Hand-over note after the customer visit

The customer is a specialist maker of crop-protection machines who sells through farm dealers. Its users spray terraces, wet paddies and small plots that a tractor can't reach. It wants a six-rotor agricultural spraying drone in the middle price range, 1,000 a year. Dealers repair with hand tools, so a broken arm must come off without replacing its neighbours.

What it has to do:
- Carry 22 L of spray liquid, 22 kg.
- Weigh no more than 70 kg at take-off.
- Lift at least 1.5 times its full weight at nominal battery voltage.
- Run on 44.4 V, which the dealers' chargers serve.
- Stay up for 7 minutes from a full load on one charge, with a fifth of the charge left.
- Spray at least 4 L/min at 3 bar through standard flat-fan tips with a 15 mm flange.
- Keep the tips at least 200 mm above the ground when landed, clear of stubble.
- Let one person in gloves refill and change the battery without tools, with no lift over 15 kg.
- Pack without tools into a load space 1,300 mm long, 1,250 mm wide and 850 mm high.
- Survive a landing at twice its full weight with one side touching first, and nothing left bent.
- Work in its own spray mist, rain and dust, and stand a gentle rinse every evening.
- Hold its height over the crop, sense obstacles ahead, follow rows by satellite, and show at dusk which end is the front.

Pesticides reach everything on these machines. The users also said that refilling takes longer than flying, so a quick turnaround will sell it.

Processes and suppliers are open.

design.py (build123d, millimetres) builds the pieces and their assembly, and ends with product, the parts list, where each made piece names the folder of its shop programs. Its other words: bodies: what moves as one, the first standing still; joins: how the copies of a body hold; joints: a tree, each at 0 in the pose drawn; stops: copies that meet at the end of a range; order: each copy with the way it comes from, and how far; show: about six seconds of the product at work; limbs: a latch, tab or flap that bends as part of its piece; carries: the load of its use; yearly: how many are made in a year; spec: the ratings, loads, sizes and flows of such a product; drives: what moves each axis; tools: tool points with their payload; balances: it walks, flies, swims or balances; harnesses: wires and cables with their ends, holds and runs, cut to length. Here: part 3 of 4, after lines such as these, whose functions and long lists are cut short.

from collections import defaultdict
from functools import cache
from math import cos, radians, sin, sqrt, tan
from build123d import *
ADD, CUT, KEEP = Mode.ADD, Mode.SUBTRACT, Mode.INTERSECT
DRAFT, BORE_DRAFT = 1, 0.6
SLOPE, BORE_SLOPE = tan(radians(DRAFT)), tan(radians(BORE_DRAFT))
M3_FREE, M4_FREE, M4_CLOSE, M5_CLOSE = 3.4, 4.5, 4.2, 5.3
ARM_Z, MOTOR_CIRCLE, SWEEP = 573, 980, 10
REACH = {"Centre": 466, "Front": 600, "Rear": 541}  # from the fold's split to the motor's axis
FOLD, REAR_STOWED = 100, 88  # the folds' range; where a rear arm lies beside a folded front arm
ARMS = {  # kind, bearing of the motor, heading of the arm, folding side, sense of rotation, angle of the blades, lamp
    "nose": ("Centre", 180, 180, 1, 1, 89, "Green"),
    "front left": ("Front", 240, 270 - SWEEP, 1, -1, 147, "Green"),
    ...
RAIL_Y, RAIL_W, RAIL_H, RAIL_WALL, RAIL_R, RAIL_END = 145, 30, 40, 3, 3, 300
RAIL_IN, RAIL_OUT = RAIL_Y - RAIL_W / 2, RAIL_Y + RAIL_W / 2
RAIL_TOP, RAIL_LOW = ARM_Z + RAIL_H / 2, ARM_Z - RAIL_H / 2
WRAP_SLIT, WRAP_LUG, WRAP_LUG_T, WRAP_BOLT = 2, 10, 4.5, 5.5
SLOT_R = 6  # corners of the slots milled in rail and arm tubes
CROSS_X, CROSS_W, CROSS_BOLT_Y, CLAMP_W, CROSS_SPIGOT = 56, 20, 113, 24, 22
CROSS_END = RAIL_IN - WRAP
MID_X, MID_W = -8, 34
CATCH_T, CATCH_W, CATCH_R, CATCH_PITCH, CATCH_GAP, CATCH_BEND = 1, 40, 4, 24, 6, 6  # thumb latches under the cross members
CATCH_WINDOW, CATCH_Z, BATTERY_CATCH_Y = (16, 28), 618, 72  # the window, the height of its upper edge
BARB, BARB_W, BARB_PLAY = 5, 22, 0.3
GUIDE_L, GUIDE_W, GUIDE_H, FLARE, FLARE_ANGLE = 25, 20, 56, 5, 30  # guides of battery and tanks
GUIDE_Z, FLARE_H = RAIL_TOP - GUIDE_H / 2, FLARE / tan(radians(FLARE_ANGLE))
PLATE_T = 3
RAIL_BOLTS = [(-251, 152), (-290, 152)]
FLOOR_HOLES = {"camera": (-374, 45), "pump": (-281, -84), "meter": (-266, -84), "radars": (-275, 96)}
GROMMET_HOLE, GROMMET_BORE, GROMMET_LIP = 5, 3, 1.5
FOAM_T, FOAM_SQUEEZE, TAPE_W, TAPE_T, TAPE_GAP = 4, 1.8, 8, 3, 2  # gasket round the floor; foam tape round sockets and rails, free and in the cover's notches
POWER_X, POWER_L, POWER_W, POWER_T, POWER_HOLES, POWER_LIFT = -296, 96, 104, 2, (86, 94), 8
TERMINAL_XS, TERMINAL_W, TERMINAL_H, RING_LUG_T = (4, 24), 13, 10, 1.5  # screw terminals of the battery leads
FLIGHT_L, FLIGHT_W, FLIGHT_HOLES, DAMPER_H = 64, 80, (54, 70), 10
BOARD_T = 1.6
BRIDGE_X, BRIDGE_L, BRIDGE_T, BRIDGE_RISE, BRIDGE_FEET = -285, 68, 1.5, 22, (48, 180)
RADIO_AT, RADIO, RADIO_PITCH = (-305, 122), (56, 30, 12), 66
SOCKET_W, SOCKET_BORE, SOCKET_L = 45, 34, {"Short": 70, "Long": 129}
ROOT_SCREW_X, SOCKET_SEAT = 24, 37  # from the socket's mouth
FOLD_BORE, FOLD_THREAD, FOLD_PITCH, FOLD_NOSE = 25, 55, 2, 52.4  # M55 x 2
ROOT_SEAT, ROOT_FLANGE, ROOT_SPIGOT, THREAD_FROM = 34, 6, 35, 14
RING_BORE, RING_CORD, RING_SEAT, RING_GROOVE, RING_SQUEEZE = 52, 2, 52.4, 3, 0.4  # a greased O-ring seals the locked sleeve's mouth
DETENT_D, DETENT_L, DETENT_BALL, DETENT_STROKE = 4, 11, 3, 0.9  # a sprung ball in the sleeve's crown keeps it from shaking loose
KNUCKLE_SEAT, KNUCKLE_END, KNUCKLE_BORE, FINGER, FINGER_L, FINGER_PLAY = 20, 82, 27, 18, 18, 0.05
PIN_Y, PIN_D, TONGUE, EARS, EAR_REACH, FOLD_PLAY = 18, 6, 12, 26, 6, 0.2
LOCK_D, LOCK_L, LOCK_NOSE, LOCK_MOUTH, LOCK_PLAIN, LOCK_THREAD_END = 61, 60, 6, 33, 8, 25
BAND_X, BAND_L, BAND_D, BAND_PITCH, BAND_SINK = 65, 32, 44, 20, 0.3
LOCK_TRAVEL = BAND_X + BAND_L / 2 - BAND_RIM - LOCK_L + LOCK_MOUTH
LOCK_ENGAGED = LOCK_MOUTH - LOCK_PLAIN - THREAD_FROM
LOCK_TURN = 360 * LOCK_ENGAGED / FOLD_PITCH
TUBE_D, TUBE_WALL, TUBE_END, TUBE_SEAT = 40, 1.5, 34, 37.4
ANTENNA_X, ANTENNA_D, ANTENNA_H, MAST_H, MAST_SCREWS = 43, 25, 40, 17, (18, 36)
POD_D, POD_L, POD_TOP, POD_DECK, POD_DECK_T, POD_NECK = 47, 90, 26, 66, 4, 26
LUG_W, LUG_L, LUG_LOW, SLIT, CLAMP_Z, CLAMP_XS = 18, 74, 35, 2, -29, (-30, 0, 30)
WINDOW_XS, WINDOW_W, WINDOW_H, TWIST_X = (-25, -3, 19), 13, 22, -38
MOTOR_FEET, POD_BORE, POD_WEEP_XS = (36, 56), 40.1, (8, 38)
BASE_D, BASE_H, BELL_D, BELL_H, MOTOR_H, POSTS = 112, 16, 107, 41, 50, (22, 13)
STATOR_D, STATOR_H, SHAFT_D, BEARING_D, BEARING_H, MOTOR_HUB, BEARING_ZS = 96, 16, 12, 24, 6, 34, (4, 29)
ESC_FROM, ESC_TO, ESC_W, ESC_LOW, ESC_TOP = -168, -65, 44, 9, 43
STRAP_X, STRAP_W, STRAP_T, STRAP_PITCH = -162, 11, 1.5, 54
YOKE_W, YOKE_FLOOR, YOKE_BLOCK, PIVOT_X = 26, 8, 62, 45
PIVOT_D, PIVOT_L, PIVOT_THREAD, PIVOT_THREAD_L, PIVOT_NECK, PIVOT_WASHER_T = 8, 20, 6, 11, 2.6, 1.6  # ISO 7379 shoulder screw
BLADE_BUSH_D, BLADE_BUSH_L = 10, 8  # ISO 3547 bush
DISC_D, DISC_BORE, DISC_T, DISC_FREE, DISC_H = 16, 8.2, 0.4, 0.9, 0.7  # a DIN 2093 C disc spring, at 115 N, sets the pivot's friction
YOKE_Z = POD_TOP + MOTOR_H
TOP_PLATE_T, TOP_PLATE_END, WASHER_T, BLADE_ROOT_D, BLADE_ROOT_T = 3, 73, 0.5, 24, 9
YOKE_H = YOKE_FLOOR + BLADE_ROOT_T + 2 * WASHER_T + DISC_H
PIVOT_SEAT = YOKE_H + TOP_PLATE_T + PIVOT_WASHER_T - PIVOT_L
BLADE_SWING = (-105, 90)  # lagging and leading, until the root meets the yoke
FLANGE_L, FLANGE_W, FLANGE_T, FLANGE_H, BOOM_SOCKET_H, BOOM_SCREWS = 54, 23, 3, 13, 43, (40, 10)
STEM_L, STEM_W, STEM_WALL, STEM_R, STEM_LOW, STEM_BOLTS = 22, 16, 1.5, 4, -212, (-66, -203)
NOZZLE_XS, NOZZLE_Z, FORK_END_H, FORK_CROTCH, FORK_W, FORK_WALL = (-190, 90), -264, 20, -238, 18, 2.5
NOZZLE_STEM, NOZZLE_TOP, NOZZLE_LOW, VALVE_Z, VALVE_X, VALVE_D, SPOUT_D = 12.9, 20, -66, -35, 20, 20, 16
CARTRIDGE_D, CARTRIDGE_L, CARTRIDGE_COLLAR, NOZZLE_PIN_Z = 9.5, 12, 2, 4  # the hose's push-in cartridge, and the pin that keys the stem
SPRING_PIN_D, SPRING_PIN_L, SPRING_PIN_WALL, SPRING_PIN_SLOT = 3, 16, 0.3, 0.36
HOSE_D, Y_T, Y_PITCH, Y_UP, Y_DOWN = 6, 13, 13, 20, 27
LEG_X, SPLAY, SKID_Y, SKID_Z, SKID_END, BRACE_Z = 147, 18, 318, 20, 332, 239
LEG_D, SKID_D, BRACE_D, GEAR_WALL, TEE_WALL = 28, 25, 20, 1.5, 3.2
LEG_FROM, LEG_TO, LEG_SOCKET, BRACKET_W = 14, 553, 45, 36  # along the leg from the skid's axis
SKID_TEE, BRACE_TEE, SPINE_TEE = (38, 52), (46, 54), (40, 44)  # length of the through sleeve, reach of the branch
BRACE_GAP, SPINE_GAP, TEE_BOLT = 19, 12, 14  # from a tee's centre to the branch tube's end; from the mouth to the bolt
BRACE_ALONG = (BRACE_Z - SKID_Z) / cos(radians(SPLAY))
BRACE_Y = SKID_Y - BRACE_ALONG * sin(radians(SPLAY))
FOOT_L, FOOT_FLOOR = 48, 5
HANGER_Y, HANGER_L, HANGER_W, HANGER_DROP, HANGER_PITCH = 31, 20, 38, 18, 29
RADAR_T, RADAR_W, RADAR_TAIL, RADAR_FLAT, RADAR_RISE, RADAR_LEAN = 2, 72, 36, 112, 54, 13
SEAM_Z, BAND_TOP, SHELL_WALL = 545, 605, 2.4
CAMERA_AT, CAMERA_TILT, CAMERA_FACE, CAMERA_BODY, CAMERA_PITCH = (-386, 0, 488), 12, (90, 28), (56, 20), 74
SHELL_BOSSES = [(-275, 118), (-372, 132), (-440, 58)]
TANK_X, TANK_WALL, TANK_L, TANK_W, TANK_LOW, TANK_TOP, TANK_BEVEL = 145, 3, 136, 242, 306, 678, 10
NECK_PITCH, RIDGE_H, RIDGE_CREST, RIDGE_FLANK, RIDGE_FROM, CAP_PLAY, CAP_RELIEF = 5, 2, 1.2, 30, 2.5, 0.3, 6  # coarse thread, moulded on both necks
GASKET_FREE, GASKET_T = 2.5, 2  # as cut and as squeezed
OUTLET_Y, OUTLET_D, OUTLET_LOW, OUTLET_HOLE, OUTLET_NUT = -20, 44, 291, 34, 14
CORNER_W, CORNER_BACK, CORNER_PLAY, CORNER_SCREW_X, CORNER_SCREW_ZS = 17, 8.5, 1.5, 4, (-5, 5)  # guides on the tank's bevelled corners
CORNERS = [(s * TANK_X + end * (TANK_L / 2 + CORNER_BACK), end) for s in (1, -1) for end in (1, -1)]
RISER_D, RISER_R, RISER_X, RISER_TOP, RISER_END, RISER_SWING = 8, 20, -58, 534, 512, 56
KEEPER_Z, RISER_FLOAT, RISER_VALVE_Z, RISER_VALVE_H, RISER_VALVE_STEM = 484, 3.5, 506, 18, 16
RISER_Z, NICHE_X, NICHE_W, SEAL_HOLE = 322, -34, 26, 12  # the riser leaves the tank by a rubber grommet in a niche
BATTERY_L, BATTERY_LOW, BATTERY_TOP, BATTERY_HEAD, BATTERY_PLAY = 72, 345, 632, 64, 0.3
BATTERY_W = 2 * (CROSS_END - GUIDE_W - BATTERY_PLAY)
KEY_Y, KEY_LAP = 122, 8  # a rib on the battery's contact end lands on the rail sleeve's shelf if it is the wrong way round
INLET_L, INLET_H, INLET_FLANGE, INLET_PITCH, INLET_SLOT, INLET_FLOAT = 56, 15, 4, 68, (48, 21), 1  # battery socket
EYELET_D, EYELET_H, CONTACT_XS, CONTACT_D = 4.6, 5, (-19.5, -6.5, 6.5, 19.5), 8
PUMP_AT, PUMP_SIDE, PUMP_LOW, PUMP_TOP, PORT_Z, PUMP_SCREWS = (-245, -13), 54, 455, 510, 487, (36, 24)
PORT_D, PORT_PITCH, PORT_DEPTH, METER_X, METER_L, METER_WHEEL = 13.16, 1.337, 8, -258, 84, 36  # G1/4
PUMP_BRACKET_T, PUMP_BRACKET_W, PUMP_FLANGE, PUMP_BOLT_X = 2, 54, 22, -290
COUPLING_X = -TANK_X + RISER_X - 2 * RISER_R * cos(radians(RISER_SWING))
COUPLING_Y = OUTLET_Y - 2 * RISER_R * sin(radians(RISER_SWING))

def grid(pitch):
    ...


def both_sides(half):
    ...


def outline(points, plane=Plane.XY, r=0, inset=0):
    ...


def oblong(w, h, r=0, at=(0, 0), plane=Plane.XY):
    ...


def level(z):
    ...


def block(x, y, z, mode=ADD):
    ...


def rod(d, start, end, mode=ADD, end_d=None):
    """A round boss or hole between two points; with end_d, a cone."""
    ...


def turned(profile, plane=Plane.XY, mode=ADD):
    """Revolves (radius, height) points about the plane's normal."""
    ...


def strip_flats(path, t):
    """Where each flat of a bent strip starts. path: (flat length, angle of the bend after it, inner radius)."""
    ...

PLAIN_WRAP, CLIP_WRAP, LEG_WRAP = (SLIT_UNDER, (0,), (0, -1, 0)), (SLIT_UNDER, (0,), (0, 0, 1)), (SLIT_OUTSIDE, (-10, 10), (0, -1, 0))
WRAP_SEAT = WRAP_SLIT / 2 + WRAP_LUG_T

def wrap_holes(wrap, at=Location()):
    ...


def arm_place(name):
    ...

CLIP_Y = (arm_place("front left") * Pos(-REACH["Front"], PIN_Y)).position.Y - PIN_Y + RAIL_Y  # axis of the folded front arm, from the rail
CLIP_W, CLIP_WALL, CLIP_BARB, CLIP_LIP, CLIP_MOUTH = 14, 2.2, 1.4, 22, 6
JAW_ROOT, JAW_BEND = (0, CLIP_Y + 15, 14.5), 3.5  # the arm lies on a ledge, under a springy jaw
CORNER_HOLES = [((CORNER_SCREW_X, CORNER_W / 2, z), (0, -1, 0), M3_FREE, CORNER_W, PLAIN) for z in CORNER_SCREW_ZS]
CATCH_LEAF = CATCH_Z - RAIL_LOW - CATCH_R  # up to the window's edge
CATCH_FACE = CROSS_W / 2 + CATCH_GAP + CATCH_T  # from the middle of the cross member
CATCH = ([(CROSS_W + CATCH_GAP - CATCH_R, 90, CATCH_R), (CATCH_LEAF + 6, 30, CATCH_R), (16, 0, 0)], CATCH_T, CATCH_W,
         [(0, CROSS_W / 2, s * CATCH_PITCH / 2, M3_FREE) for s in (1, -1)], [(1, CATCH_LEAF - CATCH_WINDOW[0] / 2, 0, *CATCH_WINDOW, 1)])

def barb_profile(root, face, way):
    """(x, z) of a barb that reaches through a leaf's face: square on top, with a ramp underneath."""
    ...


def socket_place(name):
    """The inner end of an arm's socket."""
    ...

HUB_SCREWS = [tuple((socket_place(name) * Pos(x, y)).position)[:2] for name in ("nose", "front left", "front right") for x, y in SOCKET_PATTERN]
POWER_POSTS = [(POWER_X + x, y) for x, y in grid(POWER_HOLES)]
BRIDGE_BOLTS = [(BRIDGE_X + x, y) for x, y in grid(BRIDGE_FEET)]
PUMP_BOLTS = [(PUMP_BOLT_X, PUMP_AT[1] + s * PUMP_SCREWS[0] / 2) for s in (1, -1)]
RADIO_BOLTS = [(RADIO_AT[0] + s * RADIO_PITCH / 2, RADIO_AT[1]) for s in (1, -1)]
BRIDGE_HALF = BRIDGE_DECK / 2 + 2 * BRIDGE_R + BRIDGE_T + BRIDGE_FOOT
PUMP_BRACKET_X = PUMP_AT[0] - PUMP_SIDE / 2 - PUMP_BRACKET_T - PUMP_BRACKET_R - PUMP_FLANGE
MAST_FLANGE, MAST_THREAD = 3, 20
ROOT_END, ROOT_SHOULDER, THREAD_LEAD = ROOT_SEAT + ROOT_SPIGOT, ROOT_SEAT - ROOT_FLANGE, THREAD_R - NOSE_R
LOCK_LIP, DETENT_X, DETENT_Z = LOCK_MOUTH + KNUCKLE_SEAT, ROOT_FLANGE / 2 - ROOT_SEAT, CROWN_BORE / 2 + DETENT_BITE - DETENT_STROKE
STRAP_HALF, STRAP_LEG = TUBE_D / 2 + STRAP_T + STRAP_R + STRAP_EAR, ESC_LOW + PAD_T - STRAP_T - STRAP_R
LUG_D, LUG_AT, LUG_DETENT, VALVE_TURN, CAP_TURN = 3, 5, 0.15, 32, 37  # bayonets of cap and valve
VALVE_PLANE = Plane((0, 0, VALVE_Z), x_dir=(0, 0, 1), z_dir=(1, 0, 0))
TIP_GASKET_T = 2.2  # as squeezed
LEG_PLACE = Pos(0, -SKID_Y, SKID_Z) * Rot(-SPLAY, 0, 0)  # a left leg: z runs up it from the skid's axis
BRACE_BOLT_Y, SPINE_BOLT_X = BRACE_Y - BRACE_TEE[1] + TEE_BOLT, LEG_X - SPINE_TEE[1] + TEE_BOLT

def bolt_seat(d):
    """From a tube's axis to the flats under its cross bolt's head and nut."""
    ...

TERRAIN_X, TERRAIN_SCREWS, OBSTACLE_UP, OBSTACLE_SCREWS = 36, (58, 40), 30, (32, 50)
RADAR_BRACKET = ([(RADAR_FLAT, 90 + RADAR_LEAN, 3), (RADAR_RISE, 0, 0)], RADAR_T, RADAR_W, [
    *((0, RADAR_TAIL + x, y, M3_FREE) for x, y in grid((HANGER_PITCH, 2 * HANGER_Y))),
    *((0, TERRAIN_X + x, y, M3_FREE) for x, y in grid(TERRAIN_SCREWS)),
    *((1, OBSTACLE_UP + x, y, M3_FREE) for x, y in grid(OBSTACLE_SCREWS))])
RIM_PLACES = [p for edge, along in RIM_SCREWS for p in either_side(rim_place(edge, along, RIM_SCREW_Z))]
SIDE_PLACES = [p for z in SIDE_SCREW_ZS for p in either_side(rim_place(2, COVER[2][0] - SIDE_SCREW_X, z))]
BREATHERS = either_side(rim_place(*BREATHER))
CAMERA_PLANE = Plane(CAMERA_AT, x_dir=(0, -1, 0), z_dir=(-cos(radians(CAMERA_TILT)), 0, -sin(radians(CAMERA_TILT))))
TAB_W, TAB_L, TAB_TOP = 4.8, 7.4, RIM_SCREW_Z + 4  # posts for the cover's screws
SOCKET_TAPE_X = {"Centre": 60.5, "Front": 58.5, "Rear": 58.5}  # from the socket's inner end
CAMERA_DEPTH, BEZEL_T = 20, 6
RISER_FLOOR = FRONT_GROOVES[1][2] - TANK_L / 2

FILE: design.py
def grommet(hole, bore, t, skin=0):
    """The wall's outer face lies on z = 0."""
    with BuildPart() as ring:
        with Locations((0, 0, GROMMET_LIP / 2), (0, 0, -t - GROMMET_LIP / 2)):
            Cylinder(hole / 2 + GROMMET_LIP, GROMMET_LIP)
        fillet(ring.edges(), 0.6)
        rod(hole + 0.2, (0, 0, 0), (0, 0, -t))
        rod(bore, (0, 0, GROMMET_LIP - skin), (0, 0, -t - GROMMET_LIP), CUT)
    return ring.part


def make_riser_seal():  # a top-hat grommet: its tapered nose snaps through the wall, and the riser spreads it
    r, bore = SEAL_HOLE / 2 + 0.1, RISER_D / 2 - 0.25
    with BuildPart() as seal:
        turned([(bore, 2), (r + 2.4, 2), (r + 2.4, 0), (r, 0), (r, -TANK_WALL), (r + 0.4, -TANK_WALL), (r - 0.6, -TANK_WALL - 4), (bore, -TANK_WALL - 4)])
    return seal.part


RISER_START, RISER_WALL, STRAINER_D = -2, 1, 18


def make_strainer():  # an elbow that dips into the outlet; the screen across its foot is left off
    low = OUTLET_LOW + 5 - RISER_Z
    with BuildPart() as strainer:
        turned([(0, 7), (STRAINER_D / 2, 7), (STRAINER_D / 2, low), (STRAINER_D / 2 - 1.5, low), (3.5, -6), (3.5, 4), (0, 4)])
        rod(RISER_D - 0.06, (RISER_START, 0, 0), (-STRAINER_D, 0, 0), CUT)
    return strainer.part


def make_riser():
    r, swing = RISER_R, Vector(-cos(radians(RISER_SWING)), -sin(radians(RISER_SWING)))
    start, foot, top = Vector(RISER_START, OUTLET_Y, RISER_Z), Vector(RISER_X, OUTLET_Y, RISER_Z), Vector(RISER_X, OUTLET_Y, RISER_TOP)
    with BuildPart() as riser:
        with BuildLine() as path:
            Line(start, foot + (r, 0, 0))
            TangentArc(foot + (r, 0, 0), foot + (0, 0, r), tangent=(-1, 0, 0))
            Line(foot + (0, 0, r), top)
            ThreePointArc(top, top + swing * r + (0, 0, r), top + swing * 2 * r)
            Line(top + swing * 2 * r, top + swing * 2 * r + (0, 0, RISER_END - RISER_TOP))
        with BuildSketch(Plane(start, z_dir=(-1, 0, 0))):
            Circle(RISER_D / 2)
            Circle(RISER_D / 2 - RISER_WALL, mode=CUT)
        sweep(path=path.line)
    return riser.part


KEEPER_H, KEEPER_T, KEEPER_W = 16, 2.4, RISER_D + 2 * RISER_FLOAT
KEEPER_L = RISER_FLOOR - RISER_X + KEEPER_W / 2


def make_riser_keeper():
    """A loose loop, in which the riser swings to find its coupling; x runs out from the floor of the tank's groove."""
    with BuildPart() as keeper:
        extrude(oblong(2 * (KEEPER_L + KEEPER_T), KEEPER_W + 2 * KEEPER_T, 5 + KEEPER_T), KEEPER_H / 2, both=True, taper=BORE_DRAFT)
        extrude(oblong(2 * KEEPER_L, KEEPER_W, 5), KEEPER_H, both=True, taper=-BORE_DRAFT, mode=CUT)
        extrude(oblong(2 * KEEPER_L, 2 * KEEPER_W, at=(-KEEPER_L, 0)), KEEPER_H, both=True, taper=-BORE_DRAFT, mode=CUT)
    return keeper.part


def make_riser_valve():
    """It shuts when its stem leaves the coupling, so that a lifted tank doesn't siphon."""
    r, floor = RISER_D / 2, RISER_END - RISER_VALVE_Z
    with BuildPart() as valve:
        turned([(r - 1.2, -RISER_VALVE_STEM), (r - 0.5, -RISER_VALVE_STEM), (r, 1 - RISER_VALVE_STEM), (r, 0), (7, 0), (7, RISER_VALVE_H), (r - 0.02, RISER_VALVE_H), (r - 0.02, floor), (r - 1.2, floor)])
    return valve.part


# ---------------------------------------------------------------- bought units

PUMP_PORTS = [COUPLING_X - PUMP_AT[0], METER_X - PUMP_AT[0]]
PUMP_FACE = PUMP_AT[1] - PUMP_SIDE / 2
COUPLING_REACH, COUPLING_H = PUMP_FACE - COUPLING_Y, 18


def make_pump():
    half = PUMP_SIDE / 2
    with BuildPart() as pump:
        extrude(oblong(PUMP_SIDE, PUMP_SIDE, 2, plane=level(PUMP_LOW)), PUMP_TOP - PUMP_LOW)
        turned([(0, PUMP_LOW), (22, PUMP_LOW), (22, PUMP_LOW - 31), (20, PUMP_LOW - 33), (0, PUMP_LOW - 33)])
        for x in PUMP_PORTS:
            rod(PORT_D, (x, -half, PORT_Z), (x, PORT_DEPTH + 2 - half, PORT_Z), CUT)
            rod(7, (x, -half, PORT_Z), (x, 4, PORT_Z), CUT)
        rod(6, (PUMP_PORTS[0], 0, PORT_Z), (PUMP_PORTS[1], 0, PORT_Z), CUT)  # valve chamber
        for y, z in grid(PUMP_SCREWS):
            rod(4, (-half, y, PORT_Z + z), (8 - half, y, PORT_Z + z), CUT)
    return pump.part


def make_tank_coupling():
    """An elbow on the pump's inlet; the riser plugs into it from above."""
    with BuildPart() as coupling:
        rod(PORT_D, (0, 0, 0), (0, PORT_DEPTH, 0))
        rod(15, (0, 0, 0), (0, -COUPLING_REACH, 0))
        rod(18, (0, -COUPLING_REACH, -9), (0, -COUPLING_REACH, COUPLING_H))
        turned([(0, -4), (RISER_D / 2 + 0.05, -4), (RISER_D / 2 + 0.05, COUPLING_H - 7), (RISER_D / 2 + 4.4, COUPLING_H), (0, COUPLING_H)], Plane((0, -COUPLING_REACH, 0)), CUT)
        rod(6, (0, PORT_DEPTH, 0), (0, -COUPLING_REACH, 0), CUT)
    return coupling.part


def make_flow_meter():
    with BuildPart() as meter:
        rod(PORT_D, (0, 0, 0), (0, PORT_DEPTH, 0))
        rod(18, (0, 0, 0), (0, -56, 0))
        rod(30, (0, -METER_WHEEL, -13), (0, -METER_WHEEL, 11))
        extrude(oblong(2 * Y_PITCH + 2, 14, 3, (0, -61), level(-7)), 14)
        for side in (1, -1):
            rod(Y_T - 1, (side * Y_PITCH / 2, -62, 0), (side * Y_PITCH / 2, -METER_L, 0))
            rod(4, (side * Y_PITCH / 2, -58, 0), (side * Y_PITCH / 2, -METER_L, 0), CUT)
        rod(6, (0, PORT_DEPTH, 0), (0, -63, 0), CUT)
        rod(3.6, (-Y_PITCH / 2, -60.5, 0), (Y_PITCH / 2, -60.5, 0), CUT)
    return meter.part


def make_battery():
    x, y, leaf = BATTERY_L / 2, BATTERY_W / 2, CATCH_W / 2 + 3
    with BuildPart() as battery:
        extrude(oblong(BATTERY_L, BATTERY_W, 6, plane=level(BATTERY_LOW)), RAIL_TOP - BATTERY_LOW)
        chamfer(battery.edges().group_by(Axis.Z)[0], 3)
        extrude(oblong(2 * CROSS_X - CROSS_W - 2, BATTERY_W, 3, plane=level(RAIL_TOP)), 9)
        block((-x, -CROSS_X), (BATTERY_CATCH_Y - leaf, BATTERY_CATCH_Y + leaf), (RAIL_TOP, BATTERY_TOP), CUT)  # room for the latch
        extrude(oblong(BATTERY_HEAD, BATTERY_W, 4, plane=level(RAIL_TOP)), BATTERY_TOP - RAIL_TOP)
        block((-INLET_L / 2, INLET_L / 2), (y - 5, RAIL_OUT - 2), (RAIL_TOP + INLET_H + 0.2, BATTERY_TOP - 2))  # contact head
        block((-21, 21), (-y, 1.5 - y), (RAIL_TOP + 12, RAIL_TOP + 26), CUT)  # display of charge and blown fuses
        extrude(oblong(110, 60, 8, (0, BATTERY_TOP), Plane.YZ), BATTERY_HEAD, both=True, mode=CUT)  # a gloved hand goes right through, under the handle
        extrude(oblong(20, 10, 4, (0, BATTERY_TOP + 5), Plane.XZ), 66, both=True)
        extrude(outline(barb_profile(0, CATCH_FACE - CROSS_X, -1), Plane.XZ.offset(-BATTERY_CATCH_Y)), BARB_W / 2, both=True)
        extrude(outline([(y - 1, BATTERY_LOW + 6), (KEY_Y, BATTERY_LOW + 6), (KEY_Y, BATTERY_TOP - 4), (y - 1, BATTERY_TOP - 4)], Plane.YZ), 3, both=True)  # key
        for contact in CONTACT_XS:
            turned([(0, 0), (CONTACT_D / 2 + 1.2, 0), (CONTACT_D / 2 + 0.02, 2), (CONTACT_D / 2 + 0.02, 15), (0, 15)], Plane((contact, RAIL_Y, RAIL_TOP + INLET_H)), CUT)
        for side in (1, -1):
            extrude(oblong(38, 30, 4, (0, side * 76), level(BATTERY_TOP)), 7, taper=10)
            extrude(oblong(2 * CROSS_X + CROSS_W, 20, 5, (0, side * (leaf + 11)), level(RAIL_TOP)), 7)  # rests on the cross members
            rib = [(x - 1, BATTERY_LOW + 8), (CROSS_X - CROSS_W / 2 - BATTERY_PLAY, BATTERY_LOW + 32), (CROSS_X - CROSS_W / 2 - BATTERY_PLAY, RAIL_TOP)]
            extrude(outline([*rib, *((-u, z) for u, z in reversed(rib))], Plane.XZ.offset(side * 37)), 3, both=True)  # guide ribs
    return battery.part


def make_battery_socket():
    """It floats on two eyelets, so that the guides carry the battery and the contacts don't."""
    with BuildPart() as socket:
        extrude(oblong(INLET_PITCH + 14, RAIL_W - 4, 4), INLET_FLANGE)
        extrude(oblong(INLET_L, RAIL_W - 4, 4), INLET_H)
        extrude(oblong(*(size - 2 * INLET_FLOAT for size in INLET_SLOT), SLOT_R - INLET_FLOAT), -RAIL_WALL)
        for x in CONTACT_XS:
            turned([(0, 0), (CONTACT_D / 2, 0), (CONTACT_D / 2, 12), (CONTACT_D / 2 - 1.5, 14), (0, 14)], Plane((x, 0, INLET_H)))
        with GridLocations(INLET_PITCH, 1, 2, 1):
            Hole(EYELET_D / 2 + INLET_FLOAT)
    return socket.part


def make_socket_eyelet():
    with BuildPart() as eyelet:
        turned([(1.6, 0), (EYELET_D / 2, 0), (EYELET_D / 2, INLET_FLANGE + 0.05), (5, INLET_FLANGE + 0.05), (5, EYELET_H), (1.6, EYELET_H)])
    return eyelet.part


UNIT_FLANGE, RECEIVER = 2, (56, 56, 16)


def make_radio():
    with BuildPart() as radio:
        extrude(oblong(RADIO_PITCH + 8, 14, 3), UNIT_FLANGE)
        extrude(oblong(*RADIO[:2], 3), RADIO[2])
        with GridLocations(RADIO_PITCH, 1, 2, 1):
            Hole(M3_FREE / 2)
    return radio.part


def make_satellite_receiver():
    with BuildPart() as receiver:
        extrude(oblong(FLIGHT_L, FLIGHT_W, 3), BOARD_T)
        extrude(oblong(*RECEIVER[:2], 4), RECEIVER[2])
        with Locations(*grid(FLIGHT_HOLES)):
            Hole(M3_FREE / 2)
    return receiver.part


def make_antenna():
    with BuildPart() as antenna:
        rod(ANTENNA_D, (0, 0, 0), (0, 0, ANTENNA_H))
        fillet(antenna.edges().group_by(Axis.Z)[-1], 1.5)
        rod(MAST_THREAD, (0, 0, 0), (0, 0, -8))
    return antenna.part


def make_cable_grommet():
    return grommet(GROMMET_HOLE, GROMMET_BORE, PLATE_T)


def make_blind_grommet():
    return grommet(GROMMET_HOLE, GROMMET_BORE, PLATE_T, skin=0.5)


HEXAGON_STANDOFF_M = 3  # thread, major diameter
HEXAGON_STANDOFF_L = 8  # length
HEXAGON_STANDOFF_AF = 5.5  # width across flats
HEXAGON_STANDOFF_DEPTH = 4.0  # thread depth from each end; half of L where it runs right through


def make_hexagon_standoff_standoff():
    up = (Align.CENTER, Align.CENTER, Align.MIN)
    with BuildPart() as standoff:
        Cylinder(0.59 * HEXAGON_STANDOFF_AF, HEXAGON_STANDOFF_L, align=up)
        chamfer(standoff.edges().filter_by(GeomType.CIRCLE), 0.08 * HEXAGON_STANDOFF_AF)  # turned ends, which cut the hexagon's corners
        with BuildSketch():
            RegularPolygon(HEXAGON_STANDOFF_AF / 2, 6, major_radius=False, rotation=30)
        extrude(amount=HEXAGON_STANDOFF_L, mode=Mode.INTERSECT)
        with Locations((0, 0, 0), (0, 0, HEXAGON_STANDOFF_L - HEXAGON_STANDOFF_DEPTH)):
            Cylinder(HEXAGON_STANDOFF_M / 2, HEXAGON_STANDOFF_DEPTH, align=up, mode=Mode.SUBTRACT)  # threads, at their major diameter
    return standoff.part


def make_damper():
    with BuildPart() as damper:
        rod(9, (0, 0, 0), (0, 0, DAMPER_H))
        for z, way in ((0, 1), (DAMPER_H, -1)):
            rod(3, (0, 0, z), (0, 0, z + way * 4.3), CUT)
    return damper.part


HEADS = {  # head diameter, head height, key
    "ISO4762": {2.5: (4.5, 2.5, 2), 3: (5.5, 3, 2.5), 4: (7, 4, 3), 5: (8.5, 5, 4), 6: (10, 6, 5)},
    "ISO7380": {3: (5.7, 1.65, 2), 4: (7.6, 2.2, 2.5), 6: (10.5, 3.3, 4)},
    "ISO10642": {3: (6.72, 1.86, 2)},
    "TAPPING": {2.2: (4.2, 1.8, 1.3)}}
NUTS = {3: (5.5, 2.4, 4), 5: (8, 4.7, 6.2), 6: (10, 5.2, 7)}  # across flats, height of the hexagon, height over all


def make_screw(standard, d, length):
    wide, high, key = HEADS[standard][d]
    top = 0 if standard == "ISO10642" else high
    with BuildPart() as screw:
        if standard == "ISO10642":
            rod(wide, (0, 0, 0), (0, 0, -high), end_d=d)
        else:
            rod(wide, (0, 0, 0), (0, 0, high))
            if standard != "ISO4762":
                chamfer(screw.edges().group_by(Axis.Z)[-1], 0.7 * high)  # for the dome
        rod(d, (0, 0, 0), (0, 0, -length))
        with BuildSketch(level(top)):
            RegularPolygon(key / 2, 6, major_radius=False)
        extrude(amount=-0.55 * high, mode=CUT)
    return screw.part


def make_lock_nut(d):
    flats, hexagon, high = NUTS[d]
    with BuildPart() as nut:
        with BuildSketch():
            RegularPolygon(flats / 2, 6, major_radius=False)
        extrude(amount=hexagon)
        rod(flats - 0.4, (0, 0, hexagon), (0, 0, high))
        Hole(d / 2)
    return nut.part


def make_fold_pin():  # ISO 8748; its coils are drawn as one wall
    """It springs out against ears and tongue alike: the fold has no play, and stays where it is put."""
    r = PIN_D / 2 + 0.03
    with BuildPart() as pin:
        turned([(1.5, 0), (r - 0.3, 0), (r, 1.5), (r, EARS - 1.5), (r - 0.3, EARS), (1.5, EARS)])
    return pin.part


def make_nozzle_pin():  # ISO 13337
    with BuildPart() as pin:
        with Locations((0, 0, -SPRING_PIN_L / 2)):
            Cylinder(SPRING_PIN_D / 2, SPRING_PIN_L)
            chamfer(pin.edges().filter_by(GeomType.CIRCLE), 0.6, SPRING_PIN_WALL / 2)
            Cylinder(SPRING_PIN_D / 2 - SPRING_PIN_WALL, SPRING_PIN_L, mode=CUT)
        block((-SPRING_PIN_SLOT / 2, SPRING_PIN_SLOT / 2), (-SPRING_PIN_D, 0), (-SPRING_PIN_L, 0), CUT)
    return pin.part

# ---------------------------------------------------------------- where each copy goes, in the order of assembly
# Every screw in a metal thread has threadlocker, which isn't drawn

X, Y, Z = Vector(1, 0, 0), Vector(0, 1, 0), Vector(0, 0, 1)
ENDS = {"front": Location(), "rear": Rot(0, 0, 180)}
PLACES, BODIES, JOINS, ORDER, COPY = defaultdict(list), defaultdict(list, frame=[]), [], [], {}
JOINTS, STOPS, DRIVES, LIMBS, UNLATCHED = [], [], [], [], defaultdict(dict)


def spot(frame, *point):
    return [round(v, 3) for v in (frame * Pos(*point)).position]


def heading(frame, way, length=1):
    return [round(v, 6) for v in (frame * Pos(Vector(way).normalized() * length)).position - frame.position]


def facing(at, way):
    return Plane(at, z_dir=way).location


def put(piece, place, body="frame"):
    PLACES[piece].append(place)
    BODIES[body].append(f"{piece}-{len(PLACES[piece])}")
    return BODIES[body][-1]


def fit(steps, piece, place, way, travel, body="frame"):
    """One copy, and the step in which it comes from the way given in its own coordinates."""
    steps.append({"put": [put(piece, place, body)], "from": heading(place, way), "travel": travel})
    return steps[-1]["put"][0]


def fasten(steps, piece, frame, points, way, body="frame"):
    """Like screws or nuts whose heads all face one way."""
    length = float(piece.rpartition("x")[2]) if "screw" in piece else 6
    steps.append({"put": [put(piece, frame * facing(at, way), body) for at in points], "from": heading(frame, way), "travel": length + 4})
    return steps[-1]["put"]


def cross_bolt(steps, frame, at, way, seat, length, body="frame", nut_seat=None):
    fasten(steps, f"{'Button' if length < 40 else 'Cap'} screw M3x{length}", frame, [Vector(at) + way * seat], way, body)
    fasten(steps, "Lock nut M3", frame, [Vector(at) - way * (nut_seat or seat)], -way, body)


def bring(steps, name, built, way, travel):
    steps += [{"group": name, "steps": built}, {"put": ["@" + name], "from": way, "travel": travel}]


def hang_catch(steps, member, along, side, held):
    """A thumb on the tab bends the leaf off the barb; going in, the barb's ramp does."""
    place = member * Plane((-along, -side * CROSS_W / 2, -RAIL_H / 2 - CATCH_T), x_dir=Y * side, z_dir=Z).location
    catch, root = fit(steps, "Catch", place, X, 30), CATCH_R + CATCH_T + 1
    fasten(steps, "Button screw M3x4", place, [(x, y, 0) for _, x, y, _ in CATCH[3]], -Z)
    LIMBS.append({"name": held + " latch", "of": catch, "box": [[0, -CATCH_W, root], [CATCH_W, CATCH_W, 2 * CATCH_LEAF]],
                  "at": spot(place, CROSS_W / 2 + CATCH_FACE, 0, root), "axis": heading(place, -Y), "range": [0, CATCH_BEND]})
    UNLATCHED[held][held + " latch"] = CATCH_BEND


def clamp_on(steps, frame, wrap):
    """The screw that locates a clamp on the rail, and the bolts that draw it tight."""
    slit, bolts, screw = wrap
    fasten(steps, "Button screw M3x8", frame, [wrap_holes(wrap)[-1][0]], Vector(screw))
    fasten(steps, "Button screw M3x16", frame * slit, [(x, WRAP_SEAT, WRAP_BOLT) for x in bolts], Y)
    fasten(steps, "Lock nut M3", frame * slit, [(x, -WRAP_SEAT, WRAP_BOLT) for x in bolts], -Y)


def build_rail(steps, right):
    side, rear = ENDS["rear" if right else "front"], -1 if right else 1
    rail = side * Pos(0, -RAIL_Y, ARM_Z)
    COPY["rail", right] = fit(steps, "Right rail" if right else "Left rail", rail, Z, 50)
    steps.append({"put": [put("Crush sleeve", side * Pos(s * x, -y, RAIL_TOP) * Rot(0, 90, 0)) for x, y in RAIL_BOLTS for s in (1, -1)], "from": [0, 0, 1], "travel": RAIL_H})
    if right:
        top, eyelets = Pos(0, RAIL_Y, RAIL_TOP), [s * INLET_PITCH / 2 for s in (1, -1)]
        # The socket's leads go through the slot ahead of it, and are drawn out at the rail's ends
        steps.append({"put": [put("Battery socket", top), *(put("Socket eyelet", top * Pos(x, 0)) for x in eyelets)], "from": [0, 0, 1], "travel": 20})
        fasten(steps, "Button screw M3x8", top, [(x, 0, EYELET_H) for x in eyelets], Z)
    else:
        fit(steps, "Rail sleeve", rail * Pos(MID_X, 0), -X, RAIL_END + MID_W)
        clamp_on(steps, rail * Pos(MID_X, 0), PLAIN_WRAP)
    COPY["clamp", right] = fit(steps, "Cross clamp", rail * Pos(-rear * CROSS_X, 0), X * -rear, RAIL_END)
    clamp_on(steps, rail * Pos(-rear * CROSS_X, 0), PLAIN_WRAP)
    clip = rail * Pos(rear * CROSS_X, 0)
    COPY["clip", right] = fit(steps, "Arm clip", clip, X * rear, RAIL_END)
    clamp_on(steps, clip, CLIP_WRAP)
    LIMBS.append({"name": f"front {'right' if right else 'left'} jaw", "of": COPY["clip", right], "box": [[-CLIP_W, CLIP_Y - TUBE_D, 12], [CLIP_W, JAW_ROOT[1], TUBE_D]],
                  "at": spot(clip, *JAW_ROOT), "axis": heading(clip, -X), "range": [0, JAW_BEND]})
    for s in (-1, 1):
        COPY["bracket", right, s] = fit(steps, "Leg bracket", side * Pos(s * LEG_X, 0) * LEG_PLACE * Pos(0, 0, LEG_TO), X * s, RAIL_END - LEG_X + BRACKET_W)
        clamp_on(steps, rail * Pos(s * LEG_X, 0), LEG_WRAP)
        if right:
            mouth = rail * Plane((s * RAIL_END, 0, 0), x_dir=Z * -s, z_dir=X * s).location
            COPY["rail grommet", s] = fit(steps, "Rail grommet", mouth, Z, 10)
            JOINS.append([COPY["rail grommet", s], COPY["rail", right], "press"])


def build_frame():
    build_rail(ORDER, False)
    for hub, end in ENDS.items():
        member, steps = end * Pos(-CROSS_X, 0, ARM_Z) * Rot(0, 0, -90), []
        COPY["member", hub] = fit(steps, "Cross member", member, Z, 50)
        hang_catch(steps, member, 0, -1, hub + " tank")
        if hub == "front":
            hang_catch(steps, member, BATTERY_CATCH_Y, 1, "battery")
        bring(ORDER, hub + " cross member", steps, [0, 1, 0], 40)
    steps = []
    build_rail(steps, True)
    bring(ORDER, "right rail", steps, [0, 1, 0], 40)
    for (hub, end), fitting in zip(ENDS.items(), ("clamp", "clip")):
        JOINS.extend([COPY[fitting, right], COPY["member", hub], "glue"] for right in (False, True))
        for s in (1, -1):
            middle = end * Pos((CROSS_W + GUIDE_L) / 2 - CROSS_X, s * (CROSS_END - GUIDE_W / 2), GUIDE_Z)
            fit(ORDER, "Battery guide", middle * Rot(0, 0, 90 - 90 * s) * Pos(-GUIDE_L / 2, 0), Z, GUIDE_H + 10)
        fasten(ORDER, "Button screw M3x30", end, [(-CROSS_X - CROSS_W / 2, s * CROSS_BOLT_Y, ARM_Z) for s in (1, -1)], -X)
    for side in ENDS.values():
        for x, end in CORNERS:
            corner = side * Pos(x, CORNER_W / 2 - RAIL_IN, GUIDE_Z) * Rot(0, 90 + 90 * end, 0)
            fit(ORDER, "Tank guide", corner, Y, 20)
            fasten(ORDER, "Button screw M3x20", corner, [hole[0] for hole in CORNER_HOLES], Y)


RADAR_PLACE = Plane((RADAR_TAIL - LEG_X, 0, BRACE_Z - HANGER_DROP - RADAR_T), x_dir=-X, z_dir=Z).location
TERRAIN_PLACE = RADAR_PLACE * Pos(TERRAIN_X, 0, -POWER_LIFT) * Rot(180, 0, 0)
RADAR_FACE = RADAR_PLACE * strip_flats(*RADAR_BRACKET[:2])[1]
OBSTACLE_PLACE = RADAR_FACE * Pos(OBSTACLE_UP, 0) * Rot(180, 0, 0)


def build_gear():
    steps = []
    fit(steps, "Spine", Pos(0, 0, BRACE_Z), Z, 30)
    for name, end in ENDS.items():
        fit(steps, "Spine tee", end * Plane((-LEG_X, 0, BRACE_Z), x_dir=Y, z_dir=X).location, -Z, 40)
        brace = COPY["brace", name] = fit(steps, "Brace", end * Pos(-LEG_X, 0, BRACE_Z) * Rot(0, 0, 90), X, BRACE_Y + 10)
        for x in (-LEG_X, -SPINE_BOLT_X):
            cross_bolt(steps, end, (x, 0, BRACE_Z), -Z, bolt_seat(BRACE_D), 35)
        for s in (1, -1) if name == "front" else ():
            JOINS.append([fit(steps, "Radar hanger", Pos(-LEG_X, s * HANGER_Y, BRACE_Z) * Rot(0, 0, 90), X * s, BRACE_Y), brace, "clamp"])
    legs = [(side * Pos(s * LEG_X, 0) * LEG_PLACE, s) for side in ENDS.values() for s in (-1, 1)]
    on_leg, shells = Plane((0, 0, BRACE_ALONG), x_dir=Z, z_dir=Y).location, {1: "Left tee shell", -1: "Right tee shell"}
    for leg, s in legs:
        fit(ORDER, "Leg", leg * Rot(0, -90, 0), -X, 60)
        cross_bolt(ORDER, leg, (0, 0, LEG_TO - LEG_SOCKET + TEE_BOLT), X * s, bolt_seat(LEG_D), 45)
    for k, (leg, s) in enumerate(legs):
        for hand in (1, -1):
            fit(ORDER, shells[hand], leg * on_leg, Y * hand, 30)
            if (k, hand) == (0, 1):
                bring(ORDER, "braces", steps, [-1, 0, 0], 20)
        cross_bolt(ORDER, leg, (0, 0, BRACE_ALONG), X * s, bolt_seat(LEG_D), 45)
        cross_bolt(ORDER, leg * on_leg * Rot(0, SPLAY, 0), (0, 0, BRACE_TEE[1] - TEE_BOLT), Y * s, bolt_seat(BRACE_D), 35)
    for name, side in zip(("left", "right"), ENDS.values()):
        steps, skid = [], side * LEG_PLACE
        tube = fit(steps, "Skid", skid, Z, 30)
        for s in (-1, 1):
            fit(steps, "Skid tee", skid * Pos(s * LEG_X, 0), X * s, SKID_END - LEG_X + 30)
            cross_bolt(steps, skid, (s * LEG_X, 0, 0), -Y, bolt_seat(SKID_D), 40)
            JOINS.append([fit(steps, "Skid foot", skid * facing((s * SKID_END, 0, 0), X * s), Z, FOOT_L), tube, "press"])
        bring(ORDER, name + " skid", steps, heading(skid, -Z), 50)
        for s in (-1, 1):
            cross_bolt(ORDER, skid, (s * LEG_X, 0, SKID_TEE[1] - TEE_BOLT), -Y, bolt_seat(LEG_D), 45)
    steps, posts = [], [(TERRAIN_X + x, y) for x, y in grid(TERRAIN_SCREWS)]
    fit(steps, "Radar bracket", RADAR_PLACE, Z, 10)
    fit(steps, "Obstacle radar", OBSTACLE_PLACE, Z, 20)
    fasten(steps, "Button screw M3x8", RADAR_FACE, [(OBSTACLE_UP + x, y, RADAR_T) for x, y in grid(OBSTACLE_SCREWS)], Z)
    fasten(steps, "Standoff", RADAR_PLACE, [(x, y, 0) for x, y in posts], -Z)
    fasten(steps, "Button screw M3x5", RADAR_PLACE, [(x, y, RADAR_T) for x, y in posts], Z)
    bring(ORDER, "radar bracket", steps, [0, 0, -1], 90)
    fasten(ORDER, "Button screw M3x8", RADAR_PLACE, [(RADAR_TAIL - HANGER_PITCH / 2, s * HANGER_Y, 0) for s in (1, -1)], -Z)
    fasten(ORDER, "Button screw M3x30", RADAR_PLACE, [(RADAR_TAIL + HANGER_PITCH / 2, s * HANGER_Y, 0) for s in (1, -1)], -Z)
    fit(ORDER, "Terrain radar", TERRAIN_PLACE, Z, 20)
    fasten(ORDER, "Button screw M3x5", TERRAIN_PLACE, [(x, y, UNIT_FLANGE) for x, y in grid(TERRAIN_SCREWS)], Z)


HUB_ARMS = {"front": ("nose", "front left", "front right"), "rear": ("tail", "rear right", "rear left")}
FLOOR_Z, DECK_Z = RAIL_LOW - PLATE_T, RAIL_TOP + PLATE_T
POWER_PLACE = Pos(POWER_X, 0, RAIL_LOW + POWER_LIFT)
BRIDGE_TOP = DECK_Z + BRIDGE_RISE + BRIDGE_T
FLIGHT_PLACE = Pos(BRIDGE_X, 0, BRIDGE_TOP + DAMPER_H)


def fold_place(name):
    kind, _, _, side, *_ = ARMS[name]
    return arm_place(name) * Pos(-REACH[kind], 0) * Rot(90 - 90 * side, 0, 0)


def build_hub_floor(hub):
    end, steps = ENDS[hub], []
    plate = COPY["floor", hub] = fit(steps, "Lower plate", end * Pos(0, 0, FLOOR_Z), Z, 10)
    JOINS.append([fit(steps, "Hub gasket", end * Pos(0, 0, FLOOR_Z - FOAM_T), -Z, 10), plate, "glue"])
    for lead, (x, y) in FLOOR_HOLES.items():
        used = hub == "front" or lead in ("pump", "meter")
        COPY["grommet", hub, lead] = fit(steps, "Cable grommet" if used else "Blind grommet", end * Pos(x, y, RAIL_LOW), Z, 10)
        JOINS.append([COPY["grommet", hub, lead], plate, "snap"])
    for name in HUB_ARMS[hub]:
        fold, built = fold_place(name), []
        socket = fit(built, "Long socket" if ARMS[name][0] == "Rear" else "Short socket", socket_place(name), Z, 20)
        COPY["root", name] = fit(built, "Fold root", fold, X, ROOT_SPIGOT + 5)
        detent = fold * Pos(DETENT_X, 0, DETENT_Z)
        COPY["ball", name] = put("Detent ball", detent, name + " detent")
        plunger = [put("Detent body", detent), COPY["ball", name]]
        built.append({"put": plunger, "from": heading(fold, Z), "travel": DETENT_L + 2})
        JOINTS.append({"name": name + " detent", "type": "slide", "on": "frame", "moves": name + " detent", "at": spot(detent, 0, 0, 0), "axis": heading(fold, -Z),
                       "range": [0, DETENT_STROKE], "holds_by": plunger})
        tape = put("Socket tape", socket_place(name) * Pos(SOCKET_TAPE_X[ARMS[name][0]], 0))
        built.append({"put": [tape], "in_place": "wound"})
        JOINS.extend([[COPY["root", name], socket, "glue"], [plunger[0], COPY["root", name], "press"], [tape, socket, "glue"]])
        for s in (1, -1):
            fasten(built, "Button screw M4x10", fold, [(-ROOT_SEAT - ROOT_SCREW_X, s * SOCKET_W / 2, 0)], Y * s)
        bring(steps, name + " socket", built, [0, 0, 1], 20)
    fasten(steps, "Button screw M4x10", end, [(x, y, FLOOR_Z) for x, y in HUB_SCREWS], -Z)
    fasten(steps, "Standoff", end, [(x, y, RAIL_LOW) for x, y in POWER_POSTS], Z)
    fasten(steps, "Button screw M3x6", end, [(x, y, FLOOR_Z) for x, y in POWER_POSTS], -Z)
    fit(steps, "Pump bracket", end * Pos(PUMP_BRACKET_X, PUMP_AT[1], FLOOR_Z - PUMP_BRACKET_T), -Z, 10)
    fasten(steps, "Button screw M3x10", end, [(x, y, RAIL_LOW) for x, y in PUMP_BOLTS], Z)
    fasten(steps, "Lock nut M3", end, [(x, y, FLOOR_Z - PUMP_BRACKET_T) for x, y in PUMP_BOLTS], -Z)
    built = []
    COPY["power", hub] = fit(built, "Power board", end * POWER_PLACE, Z, 10)
    for x in TERMINAL_XS:
        COPY["terminal", hub, x] = fit(built, "Power terminal", end * POWER_PLACE * Pos(x, 0, POWER_T), Z, 10)
        JOINS.append([COPY["terminal", hub, x], COPY["power", hub], "solder"])
    bring(steps, hub + " power board", built, [0, 0, 1], 40)
    fasten(steps, "Button screw M3x5", end * POWER_PLACE, [(x, y, POWER_T) for x, y in grid(POWER_HOLES)], Z)
    COPY["pump", hub] = fit(steps, "Pump", end * Pos(*PUMP_AT), X, 20)
    fasten(steps, "Button screw M4x8", end, [(PUMP_AT[0] - PUMP_SIDE / 2 - PUMP_BRACKET_T, PUMP_AT[1] + y, PORT_Z + z) for y, z in grid(PUMP_SCREWS)], -X)
    fit(steps, "Tank coupling", end * Pos(COUPLING_X, PUMP_FACE, PORT_Z), -Y, 15)
    COPY["meter", hub] = fit(steps, "Flow meter", end * Pos(METER_X, PUMP_FACE, PORT_Z), -Y, 15)
    for s in (1, -1):
        tape = put("Rail tape", end * Pos(0, 0, ARM_Z) * Rot(90 - 90 * s, 0, 0))
        ORDER.append({"put": [tape], "in_place": "wound"})
        JOINS.append([tape, COPY["rail", (s > 0) == (hub == "front")], "glue"])
    bring(ORDER, hub + " hub", steps, heading(end, -X), 120)
    COPY["lug screws", hub] = fasten(ORDER, "Button screw M6x10", end * POWER_PLACE, [(x, 0, POWER_T + TERMINAL_H + RING_LUG_T) for x in TERMINAL_XS], Z)


def build_fold(name):
    fold, arm, lock = fold_place(name), name + " arm", name + " sleeve"
    fit(ORDER, "Lock ring", fold * facing((RING_GROOVE / 2 - ROOT_SHOULDER, 0, 0), X), Z, ROOT_SEAT + EAR_REACH)
    COPY["knuckle", name] = fit(ORDER, "Fold knuckle", fold, X, FINGER_L + 10, arm)
    pin = fit(ORDER, "Fold pin", fold * Pos(0, PIN_Y, -EARS / 2), Z, 40)  # driven out, it frees the arm, whose plugs pass the root's bore
    JOINS.append([pin, COPY["root", name], "press"])
    sleeve = COPY["sleeve", name] = put("Lock sleeve", fold * facing((-LOCK_MOUTH, 0, 0), X), lock)
    ORDER.append({"put": [sleeve], "path": [heading(fold, X, run) for run in (LOCK_ENGAGED, KNUCKLE_END + ROOT_SEAT)], "lead": FOLD_PITCH, "at": spot(fold, 0, 0, 0),
                  "aside": {COPY["ball", name]: heading(fold, -Z, DETENT_STROKE)}})
    side, beside = ARMS[name][3], {"nose": "front left", "tail": "rear right"}.get(name)  # a centre arm folds after the side arm in its way
    JOINTS.append({"name": name + " fold", "type": "hinge", "on": "frame", "moves": arm, "at": spot(fold, 0, PIN_Y, 0), "axis": [0, 0, side], "range": [0, FOLD],
                   "holds_by": [pin, COPY["knuckle", name]], "after": {**({**stowed(beside), beside + " fold": FOLD} if beside else {}), **stowed(name)}})
    # The crown's teeth ride over the detent; the sleeve leaves the root's thread after five and a half turns, and runs on to the band
    JOINTS.append({"name": name + " lock", "type": "turn-slide", "on": arm, "moves": lock, "at": spot(fold, 0, 0, 0), "axis": heading(fold, X),
                   "range": {"slide": [0, LOCK_TRAVEL], "turn": [0, LOCK_TURN]}, "holds_by": [sleeve, COPY["root", name]], "after": {name + " detent": DETENT_STROKE}})
    STOPS.extend([{"joint": name + " lock.slide", "at": 0, "between": [sleeve, COPY["knuckle", name]]},
                  *({"joint": name + " fold", "at": angle, "between": [COPY["knuckle", name], COPY["root", name]]} for angle in (0, FOLD))])


def build_arm(name):
    kind, lamp = ARMS[name][0], ARMS[name][-1]
    at, arm, rotor, steps = arm_place(name), name + " arm", name + " rotor", []
    motor = at * Pos(0, 0, POD_TOP)
    tube = COPY["tube", name] = fit(steps, kind + " arm tube", at, Z, 10, arm)
    band = fit(steps, "Arm band", at * Pos(BAND_X - REACH[kind], 0), -X, BAND_X, arm)  # only screwed, so that a worn sleeve comes off over the tube
    STOPS.append({"joint": name + " lock.slide", "at": LOCK_TRAVEL, "between": [COPY["sleeve", name], band]})
    pod = COPY["pod", name] = fit(steps, "Motor pod", at, X, POD_L, arm)
    for s in (1, -1):
        fasten(steps, "Button screw M3x5", at, [(TWIST_X, s * POD_D / 2, 0)], Y * s, arm)
    fasten(steps, "Button screw M4x16", at, [(x, -LUG_W / 2, CLAMP_Z) for x in CLAMP_XS], -Y, arm)
    # Motor and controller come wired together; their leads go through the tube's slot ahead of them
    base, bell = put("Motor base", motor, arm), put("Motor bell", rotor_place(name) * Pos(0, 0, -MOTOR_H), rotor)
    COPY["motor", name], COPY["esc", name] = base, put("Speed controller", at, arm)
    inside = [put("Motor stator", motor, arm), *(put("Motor bearing", motor * Pos(0, 0, z), arm) for z in BEARING_ZS)]
    steps.append({"put": [base, *inside, bell, COPY["esc", name]], "from": [0, 0, 1], "travel": 30})
    fasten(steps, "Cap screw M4x10", at, [(x, y, POD_TOP - POD_DECK_T) for x, y in grid(MOTOR_FEET)], -Z, arm)
    JOINS.append([fit(steps, "Strap pad", at * Pos(STRAP_X, 0, -TUBE_D / 2), -Z, 10, arm), tube, "glue"])
    fit(steps, "Controller strap", at * Pos(STRAP_X, -STRAP_HALF, ESC_LOW - STRAP_T) * Rot(0, 0, 90), -Z, 40, arm)
    fasten(steps, "Button screw M3x8", at, [(STRAP_X, s * STRAP_PITCH / 2, ESC_LOW - STRAP_T) for s in (1, -1)], -Z, arm)
    COPY["lamp", name] = fit(steps, "Lamp board", at * Plane((TUBE_END, 0, 0), x_dir=Y, z_dir=X).location, Z, 20, arm)
    lens = fit(steps, lamp + " lens", at * facing((POD_L / 2, 0, 0), X), Z, 20, arm)
    bring(ORDER, arm, steps, heading(at, X), KNUCKLE_END)
    for s in (1, -1):
        fasten(ORDER, "Countersunk screw M3x8", at, [(BAND_X - REACH[kind] + k * BAND_PITCH / 2, s * (BAND_D / 2 - BAND_SINK), 0) for k in (1, -1)], Y * s, arm)
    JOINS.extend([[pod, tube, "clamp"], [lens, pod, "glue"], [COPY["lamp", name], lens, "glue"], [tube, COPY["knuckle", name], "glue"]])  # lens and board in silicone
    # 100 rpm/V gives 0.095 N m/A: 4 N m at 42 A, about what loaded hover asks at 2700 rpm.
    # Full throttle is 8.6 N m at 90 A and near 4000 rpm on a full pack (50.4 V), and 3600 rpm and 1.75 times the loaded weight at 44.4 V
    DRIVES.append({"joint": rotor, "by": [base, bell], "rated": 4, "peak": 8.6, "speed": 24000})
    JOINTS.append({"name": rotor, "type": "hinge", "on": arm, "moves": rotor, "at": spot(motor, 0, 0, 0), "axis": [0, 0, 1]})


def close_hub(hub):
    end, steps = ENDS[hub], []
    COPY["deck", hub] = fit(ORDER, "Upper plate", end * Pos(0, 0, RAIL_TOP), Z, 30)
    fasten(ORDER, "Button screw M4x10", end, [(x, y, DECK_Z) for x, y in HUB_SCREWS], Z)
    fasten(ORDER, "Cap screw M5x55", end, [(x, y, FLOOR_Z) for x, y in both_sides(RAIL_BOLTS)], -Z)
    fasten(ORDER, "Lock nut M5", end, [(x, y, DECK_Z) for x, y in both_sides(RAIL_BOLTS)], Z)
    COPY["bridge", hub] = fit(steps, "Avionics bridge", end * Pos(BRIDGE_X, -BRIDGE_HALF, DECK_Z) * Rot(0, 0, 90), Z, 10)
    board = end * FLIGHT_PLACE
    fasten(steps, "Damper", board, [(x, y, -DAMPER_H) for x, y in grid(FLIGHT_HOLES)], Z)
    fasten(steps, "Button screw M3x5", board, [(x, y, -DAMPER_H - BRIDGE_T) for x, y in grid(FLIGHT_HOLES)], -Z)
    fit(steps, "Flight board" if hub == "front" else "Satellite receiver", board, Z, 10)
    fasten(steps, "Button screw M3x5", board, [(x, y, BOARD_T) for x, y in grid(FLIGHT_HOLES)], Z)
    bring(ORDER, hub + " avionics", steps, [0, 0, 1], 20)
    fasten(ORDER, "Button screw M3x5", end, [(x, y, DECK_Z + BRIDGE_T) for x, y in BRIDGE_BOLTS], Z)
    if hub == "front":
        fit(ORDER, "Radio", Pos(*RADIO_AT, DECK_Z), Z, 20)
        fasten(ORDER, "Button screw M3x5", end, [(x, y, DECK_Z + UNIT_FLANGE) for x, y in RADIO_BOLTS], Z)


def mast_place(name):
    return socket_place(name) * Pos(SOCKET_L["Long"] - ANTENNA_X, 0, RAIL_H / 2)


def cover_hub(hub):
    end, steps = ENDS[hub], []
    if hub == "front":
        fit(steps, "Nose belly", end, Z, 10)
        fit(steps, "Camera", CAMERA_PLANE.location, Z, CAMERA_DEPTH + 5)
        fasten(steps, "Button screw M3x6", CAMERA_PLANE.location, [(s * CAMERA_PITCH / 2, 0, -SHELL_WALL) for s in (1, -1)], -Z)
        ORDER.append({"group": "nose belly", "steps": steps})
    ORDER.append({"put": ["@nose belly" if steps else put("Tail belly", end)], "path": [[0, 0, FLOOR_Z - TAB_TOP], spot(end, -200, 0, -80)]})
    fasten(ORDER, "Button screw M3x6", end, [(x, y, FLOOR_Z - SHELL_WALL) for x, y in both_sides(SHELL_BOSSES)], -Z)
    for name in HUB_ARMS[hub]:
        if ARMS[name][0] == "Rear":
            fit(ORDER, "Antenna mount", mast_place(name), Z, 30)
            fasten(ORDER, "Button screw M3x8", mast_place(name), [(x, y, MAST_FLANGE) for x, y in grid(MAST_SCREWS)], Z)
            COPY["antenna", name] = fit(ORDER, "Antenna", mast_place(name) * Pos(0, 0, MAST_H), Z, 20)
    steps = []
    cover = fit(steps, "Cover", end, Z, 10)
    for plane in BREATHERS:
        JOINS.append([fit(steps, "Vent patch", end * facing(plane.origin - plane.z_dir * SHELL_WALL, plane.z_dir + Z * SLOPE), -Z, 10), cover, "glue"])
    bring(ORDER, hub + " cover", steps, [0, 0, 1], 110)
    for screw, planes in (("Tapping screw 2.2x9.5", RIM_PLACES), ("Cap screw M2.5x8", SIDE_PLACES)):
        for plane in planes:
            fasten(ORDER, screw, end, [plane.origin], plane.z_dir)


Y_AT = (0, -(STEM_W + Y_T) / 2, STEM_BOLTS[1])


def build_boom(name):
    at, arm, steps = arm_place(name), name + " arm", []
    fork = fit(steps, "Boom fork", at, Z, 10, arm)
    stem = COPY["stem", name] = fit(steps, "Boom stem", at * Rot(0, -90, 0), X, 30, arm)
    socket = fit(steps, "Boom socket", at * Pos(0, 0, -LUG_LOW) * Rot(180, 0, 0), -Z, 50, arm)
    JOINS.extend([[stem, fork, "glue"], [stem, socket, "glue"]])
    COPY["y", name] = fit(steps, "Hose Y", at * Pos(Y_AT), -Y, 10, arm)
    cross_bolt(steps, at, (0, 0, STEM_BOLTS[0]), -Y, STEM_W / 2 + 3, 30, arm)
    cross_bolt(steps, at, (0, 0, STEM_BOLTS[1]), -Y, STEM_W / 2 + Y_T, 35, arm, STEM_W / 2)
    for x in NOZZLE_XS:
        nozzle = at * Pos(x, 0, NOZZLE_Z) * Rot(0, 0, 180 * (x < 0))
        body = fit(steps, "Nozzle body", nozzle, -Z, 30, arm)
        pin = fit(steps, "Nozzle pin", nozzle * Pos(-NOZZLE_STEM / 2, SPRING_PIN_L / 2, NOZZLE_PIN_Z) * Rot(-90, 0, 0), Z, FORK_W, arm)
        COPY["inlet", name, x] = fit(steps, "Hose cartridge", nozzle * Pos(0, 0, NOZZLE_TOP), Z, 15, arm)
        JOINS.extend([[pin, fork, "press"], [COPY["inlet", name, x], body, "press"]])
        fit(steps, "Tip gasket", nozzle * Pos(0, 0, NOZZLE_LOW - TIP_GASKET_T), -Z, 10, arm)
        fit(steps, "Fan tip", nozzle * Pos(0, 0, NOZZLE_LOW - TIP_GASKET_T), -Z, 10, arm)
        for piece, place, way, turn in (("Drip valve", nozzle * VALVE_PLANE.offset(VALVE_X).location, Z, VALVE_TURN), ("Nozzle cap", nozzle * Pos(0, 0, NOZZLE_LOW), -Z, CAP_TURN)):
            JOINS.append([fit(steps, piece, place, way, 25, arm), body, "snap"])  # a bayonet with a detent
            steps[-1]["turn"] = {"at": spot(place, 0, 0, 0), "axis": heading(place, way), "angle": turn}
    bring(ORDER, name + " boom", steps, [0, 0, -1], 20)
    for x, y in grid(BOOM_SCREWS):
        fit(ORDER, "Button screw M3x10", at * facing((x, y, -LUG_LOW - FLANGE_T), -Z), Z, BOOM_SOCKET_H + 15, arm)


def rotor_place(name):
    return Pos(arm_place(name).position) * Pos(0, 0, YOKE_Z) * Rot(0, 0, ARMS[name][5])


def stowed(name):
    """The sleeve run back, and both blades swung inboard along the arm; on a rear arm they point a little outward, past the front motor."""
    kind, _, bearing, side, _, blades, _ = ARMS[name]
    turn = (bearing + 90 - blades + 180) % 360 - 180 + (10 * side if kind == "Rear" else 0)
    jaw = {name + " jaw": JAW_BEND} if kind == "Front" else {}
    return {name + " detent": DETENT_STROKE, name + " lock.turn": LOCK_TURN, name + " lock.slide": LOCK_TRAVEL,
            name + " rotor": turn, name + " blade 1": 90, name + " blade 2": -90, **jaw}


def build_propeller(name):
    at, rotor, kind = rotor_place(name), name + " rotor", "Anticlockwise blade" if ARMS[name][4] > 0 else "Clockwise blade"
    steps, pivots, top = [], [at * Rot(0, 0, turn) * Pos(PIVOT_X, 0) for turn in (0, 180)], YOKE_H + TOP_PLATE_T
    fit(steps, "Blade yoke", at, Z, 10, rotor)
    for k, pivot in enumerate(pivots, 1):
        body, root, built = f"{name} blade {k}", pivot * Pos(0, 0, YOKE_FLOOR + WASHER_T), []
        fit(steps, "Blade washer", pivot * Pos(0, 0, YOKE_FLOOR), Z, 15, rotor)
        vane = fit(built, kind, root, Z, 10, body)
        JOINS.append([fit(built, "Blade bush", root * Pos(0, 0, (BLADE_ROOT_T - BLADE_BUSH_L) / 2), Z, 15, body), vane, "press"])
        bring(steps, body, built, [0, 0, 1], 20)
        shim = fit(steps, "Blade shim", root * Pos(0, 0, BLADE_ROOT_T), Z, 10, rotor)
        fit(steps, "Disc spring", pivot * Pos(0, 0, YOKE_H - DISC_H), Z, 10, rotor)
        JOINTS.append({"name": body, "type": "hinge", "on": rotor, "moves": body, "at": spot(root, 0, 0, 0), "axis": [0, 0, 1], "range": sorted(ARMS[name][4] * a for a in BLADE_SWING), "holds_by": [shim, vane]})
    fit(steps, "Blade plate", at * Pos(0, 0, YOKE_H), Z, 10, rotor)
    for pivot in pivots:  # the nut draws the shoulder onto its seat in the yoke, and leaves the blade free
        fit(steps, "Pivot washer", pivot * Pos(0, 0, top), Z, 5, rotor)
        fit(steps, "Pivot bolt", pivot * Pos(0, 0, PIVOT_SEAT), Z, PIVOT_L + PIVOT_THREAD_L + 4, rotor)
        fasten(steps, "Lock nut M6", pivot, [(0, 0, 0)], -Z, rotor)
    bring(ORDER, name + " propeller", steps, [0, 0, 1], 20)
    fasten(ORDER, "Button screw M4x30", at, [(x, y, top) for x, y in grid(POSTS)], Z, rotor)


def screw_cap(outer, kind, neck, lid, tank):
    """The filler or the outlet cap with its gasket, and the thread on which it comes off."""
    steps = []
    cap = fit(steps, kind + " cap", neck, Z, 10, lid)
    if kind == "Filler":
        JOINS.append([fit(steps, "Vent valve", neck, -Z, 30, lid), cap, "snap"])
    JOINS.append([fit(steps, kind + " gasket", neck * Pos(0, 0, GASKET_T - GASKET_FREE), -Z, 30, lid), cap, "press"])
    bring(outer, lid, steps, heading(neck, Z), 25)
    outer[-1].update(lead=NECK_PITCH, at=spot(neck, 0, 0, 0))
    JOINTS.append({"name": lid, "type": "screw", "on": tank, "moves": lid, "at": spot(neck, 0, 0, 0), "axis": heading(neck, Z), "pitch": NECK_PITCH, "range": [0, 1440], "comes_out": True})
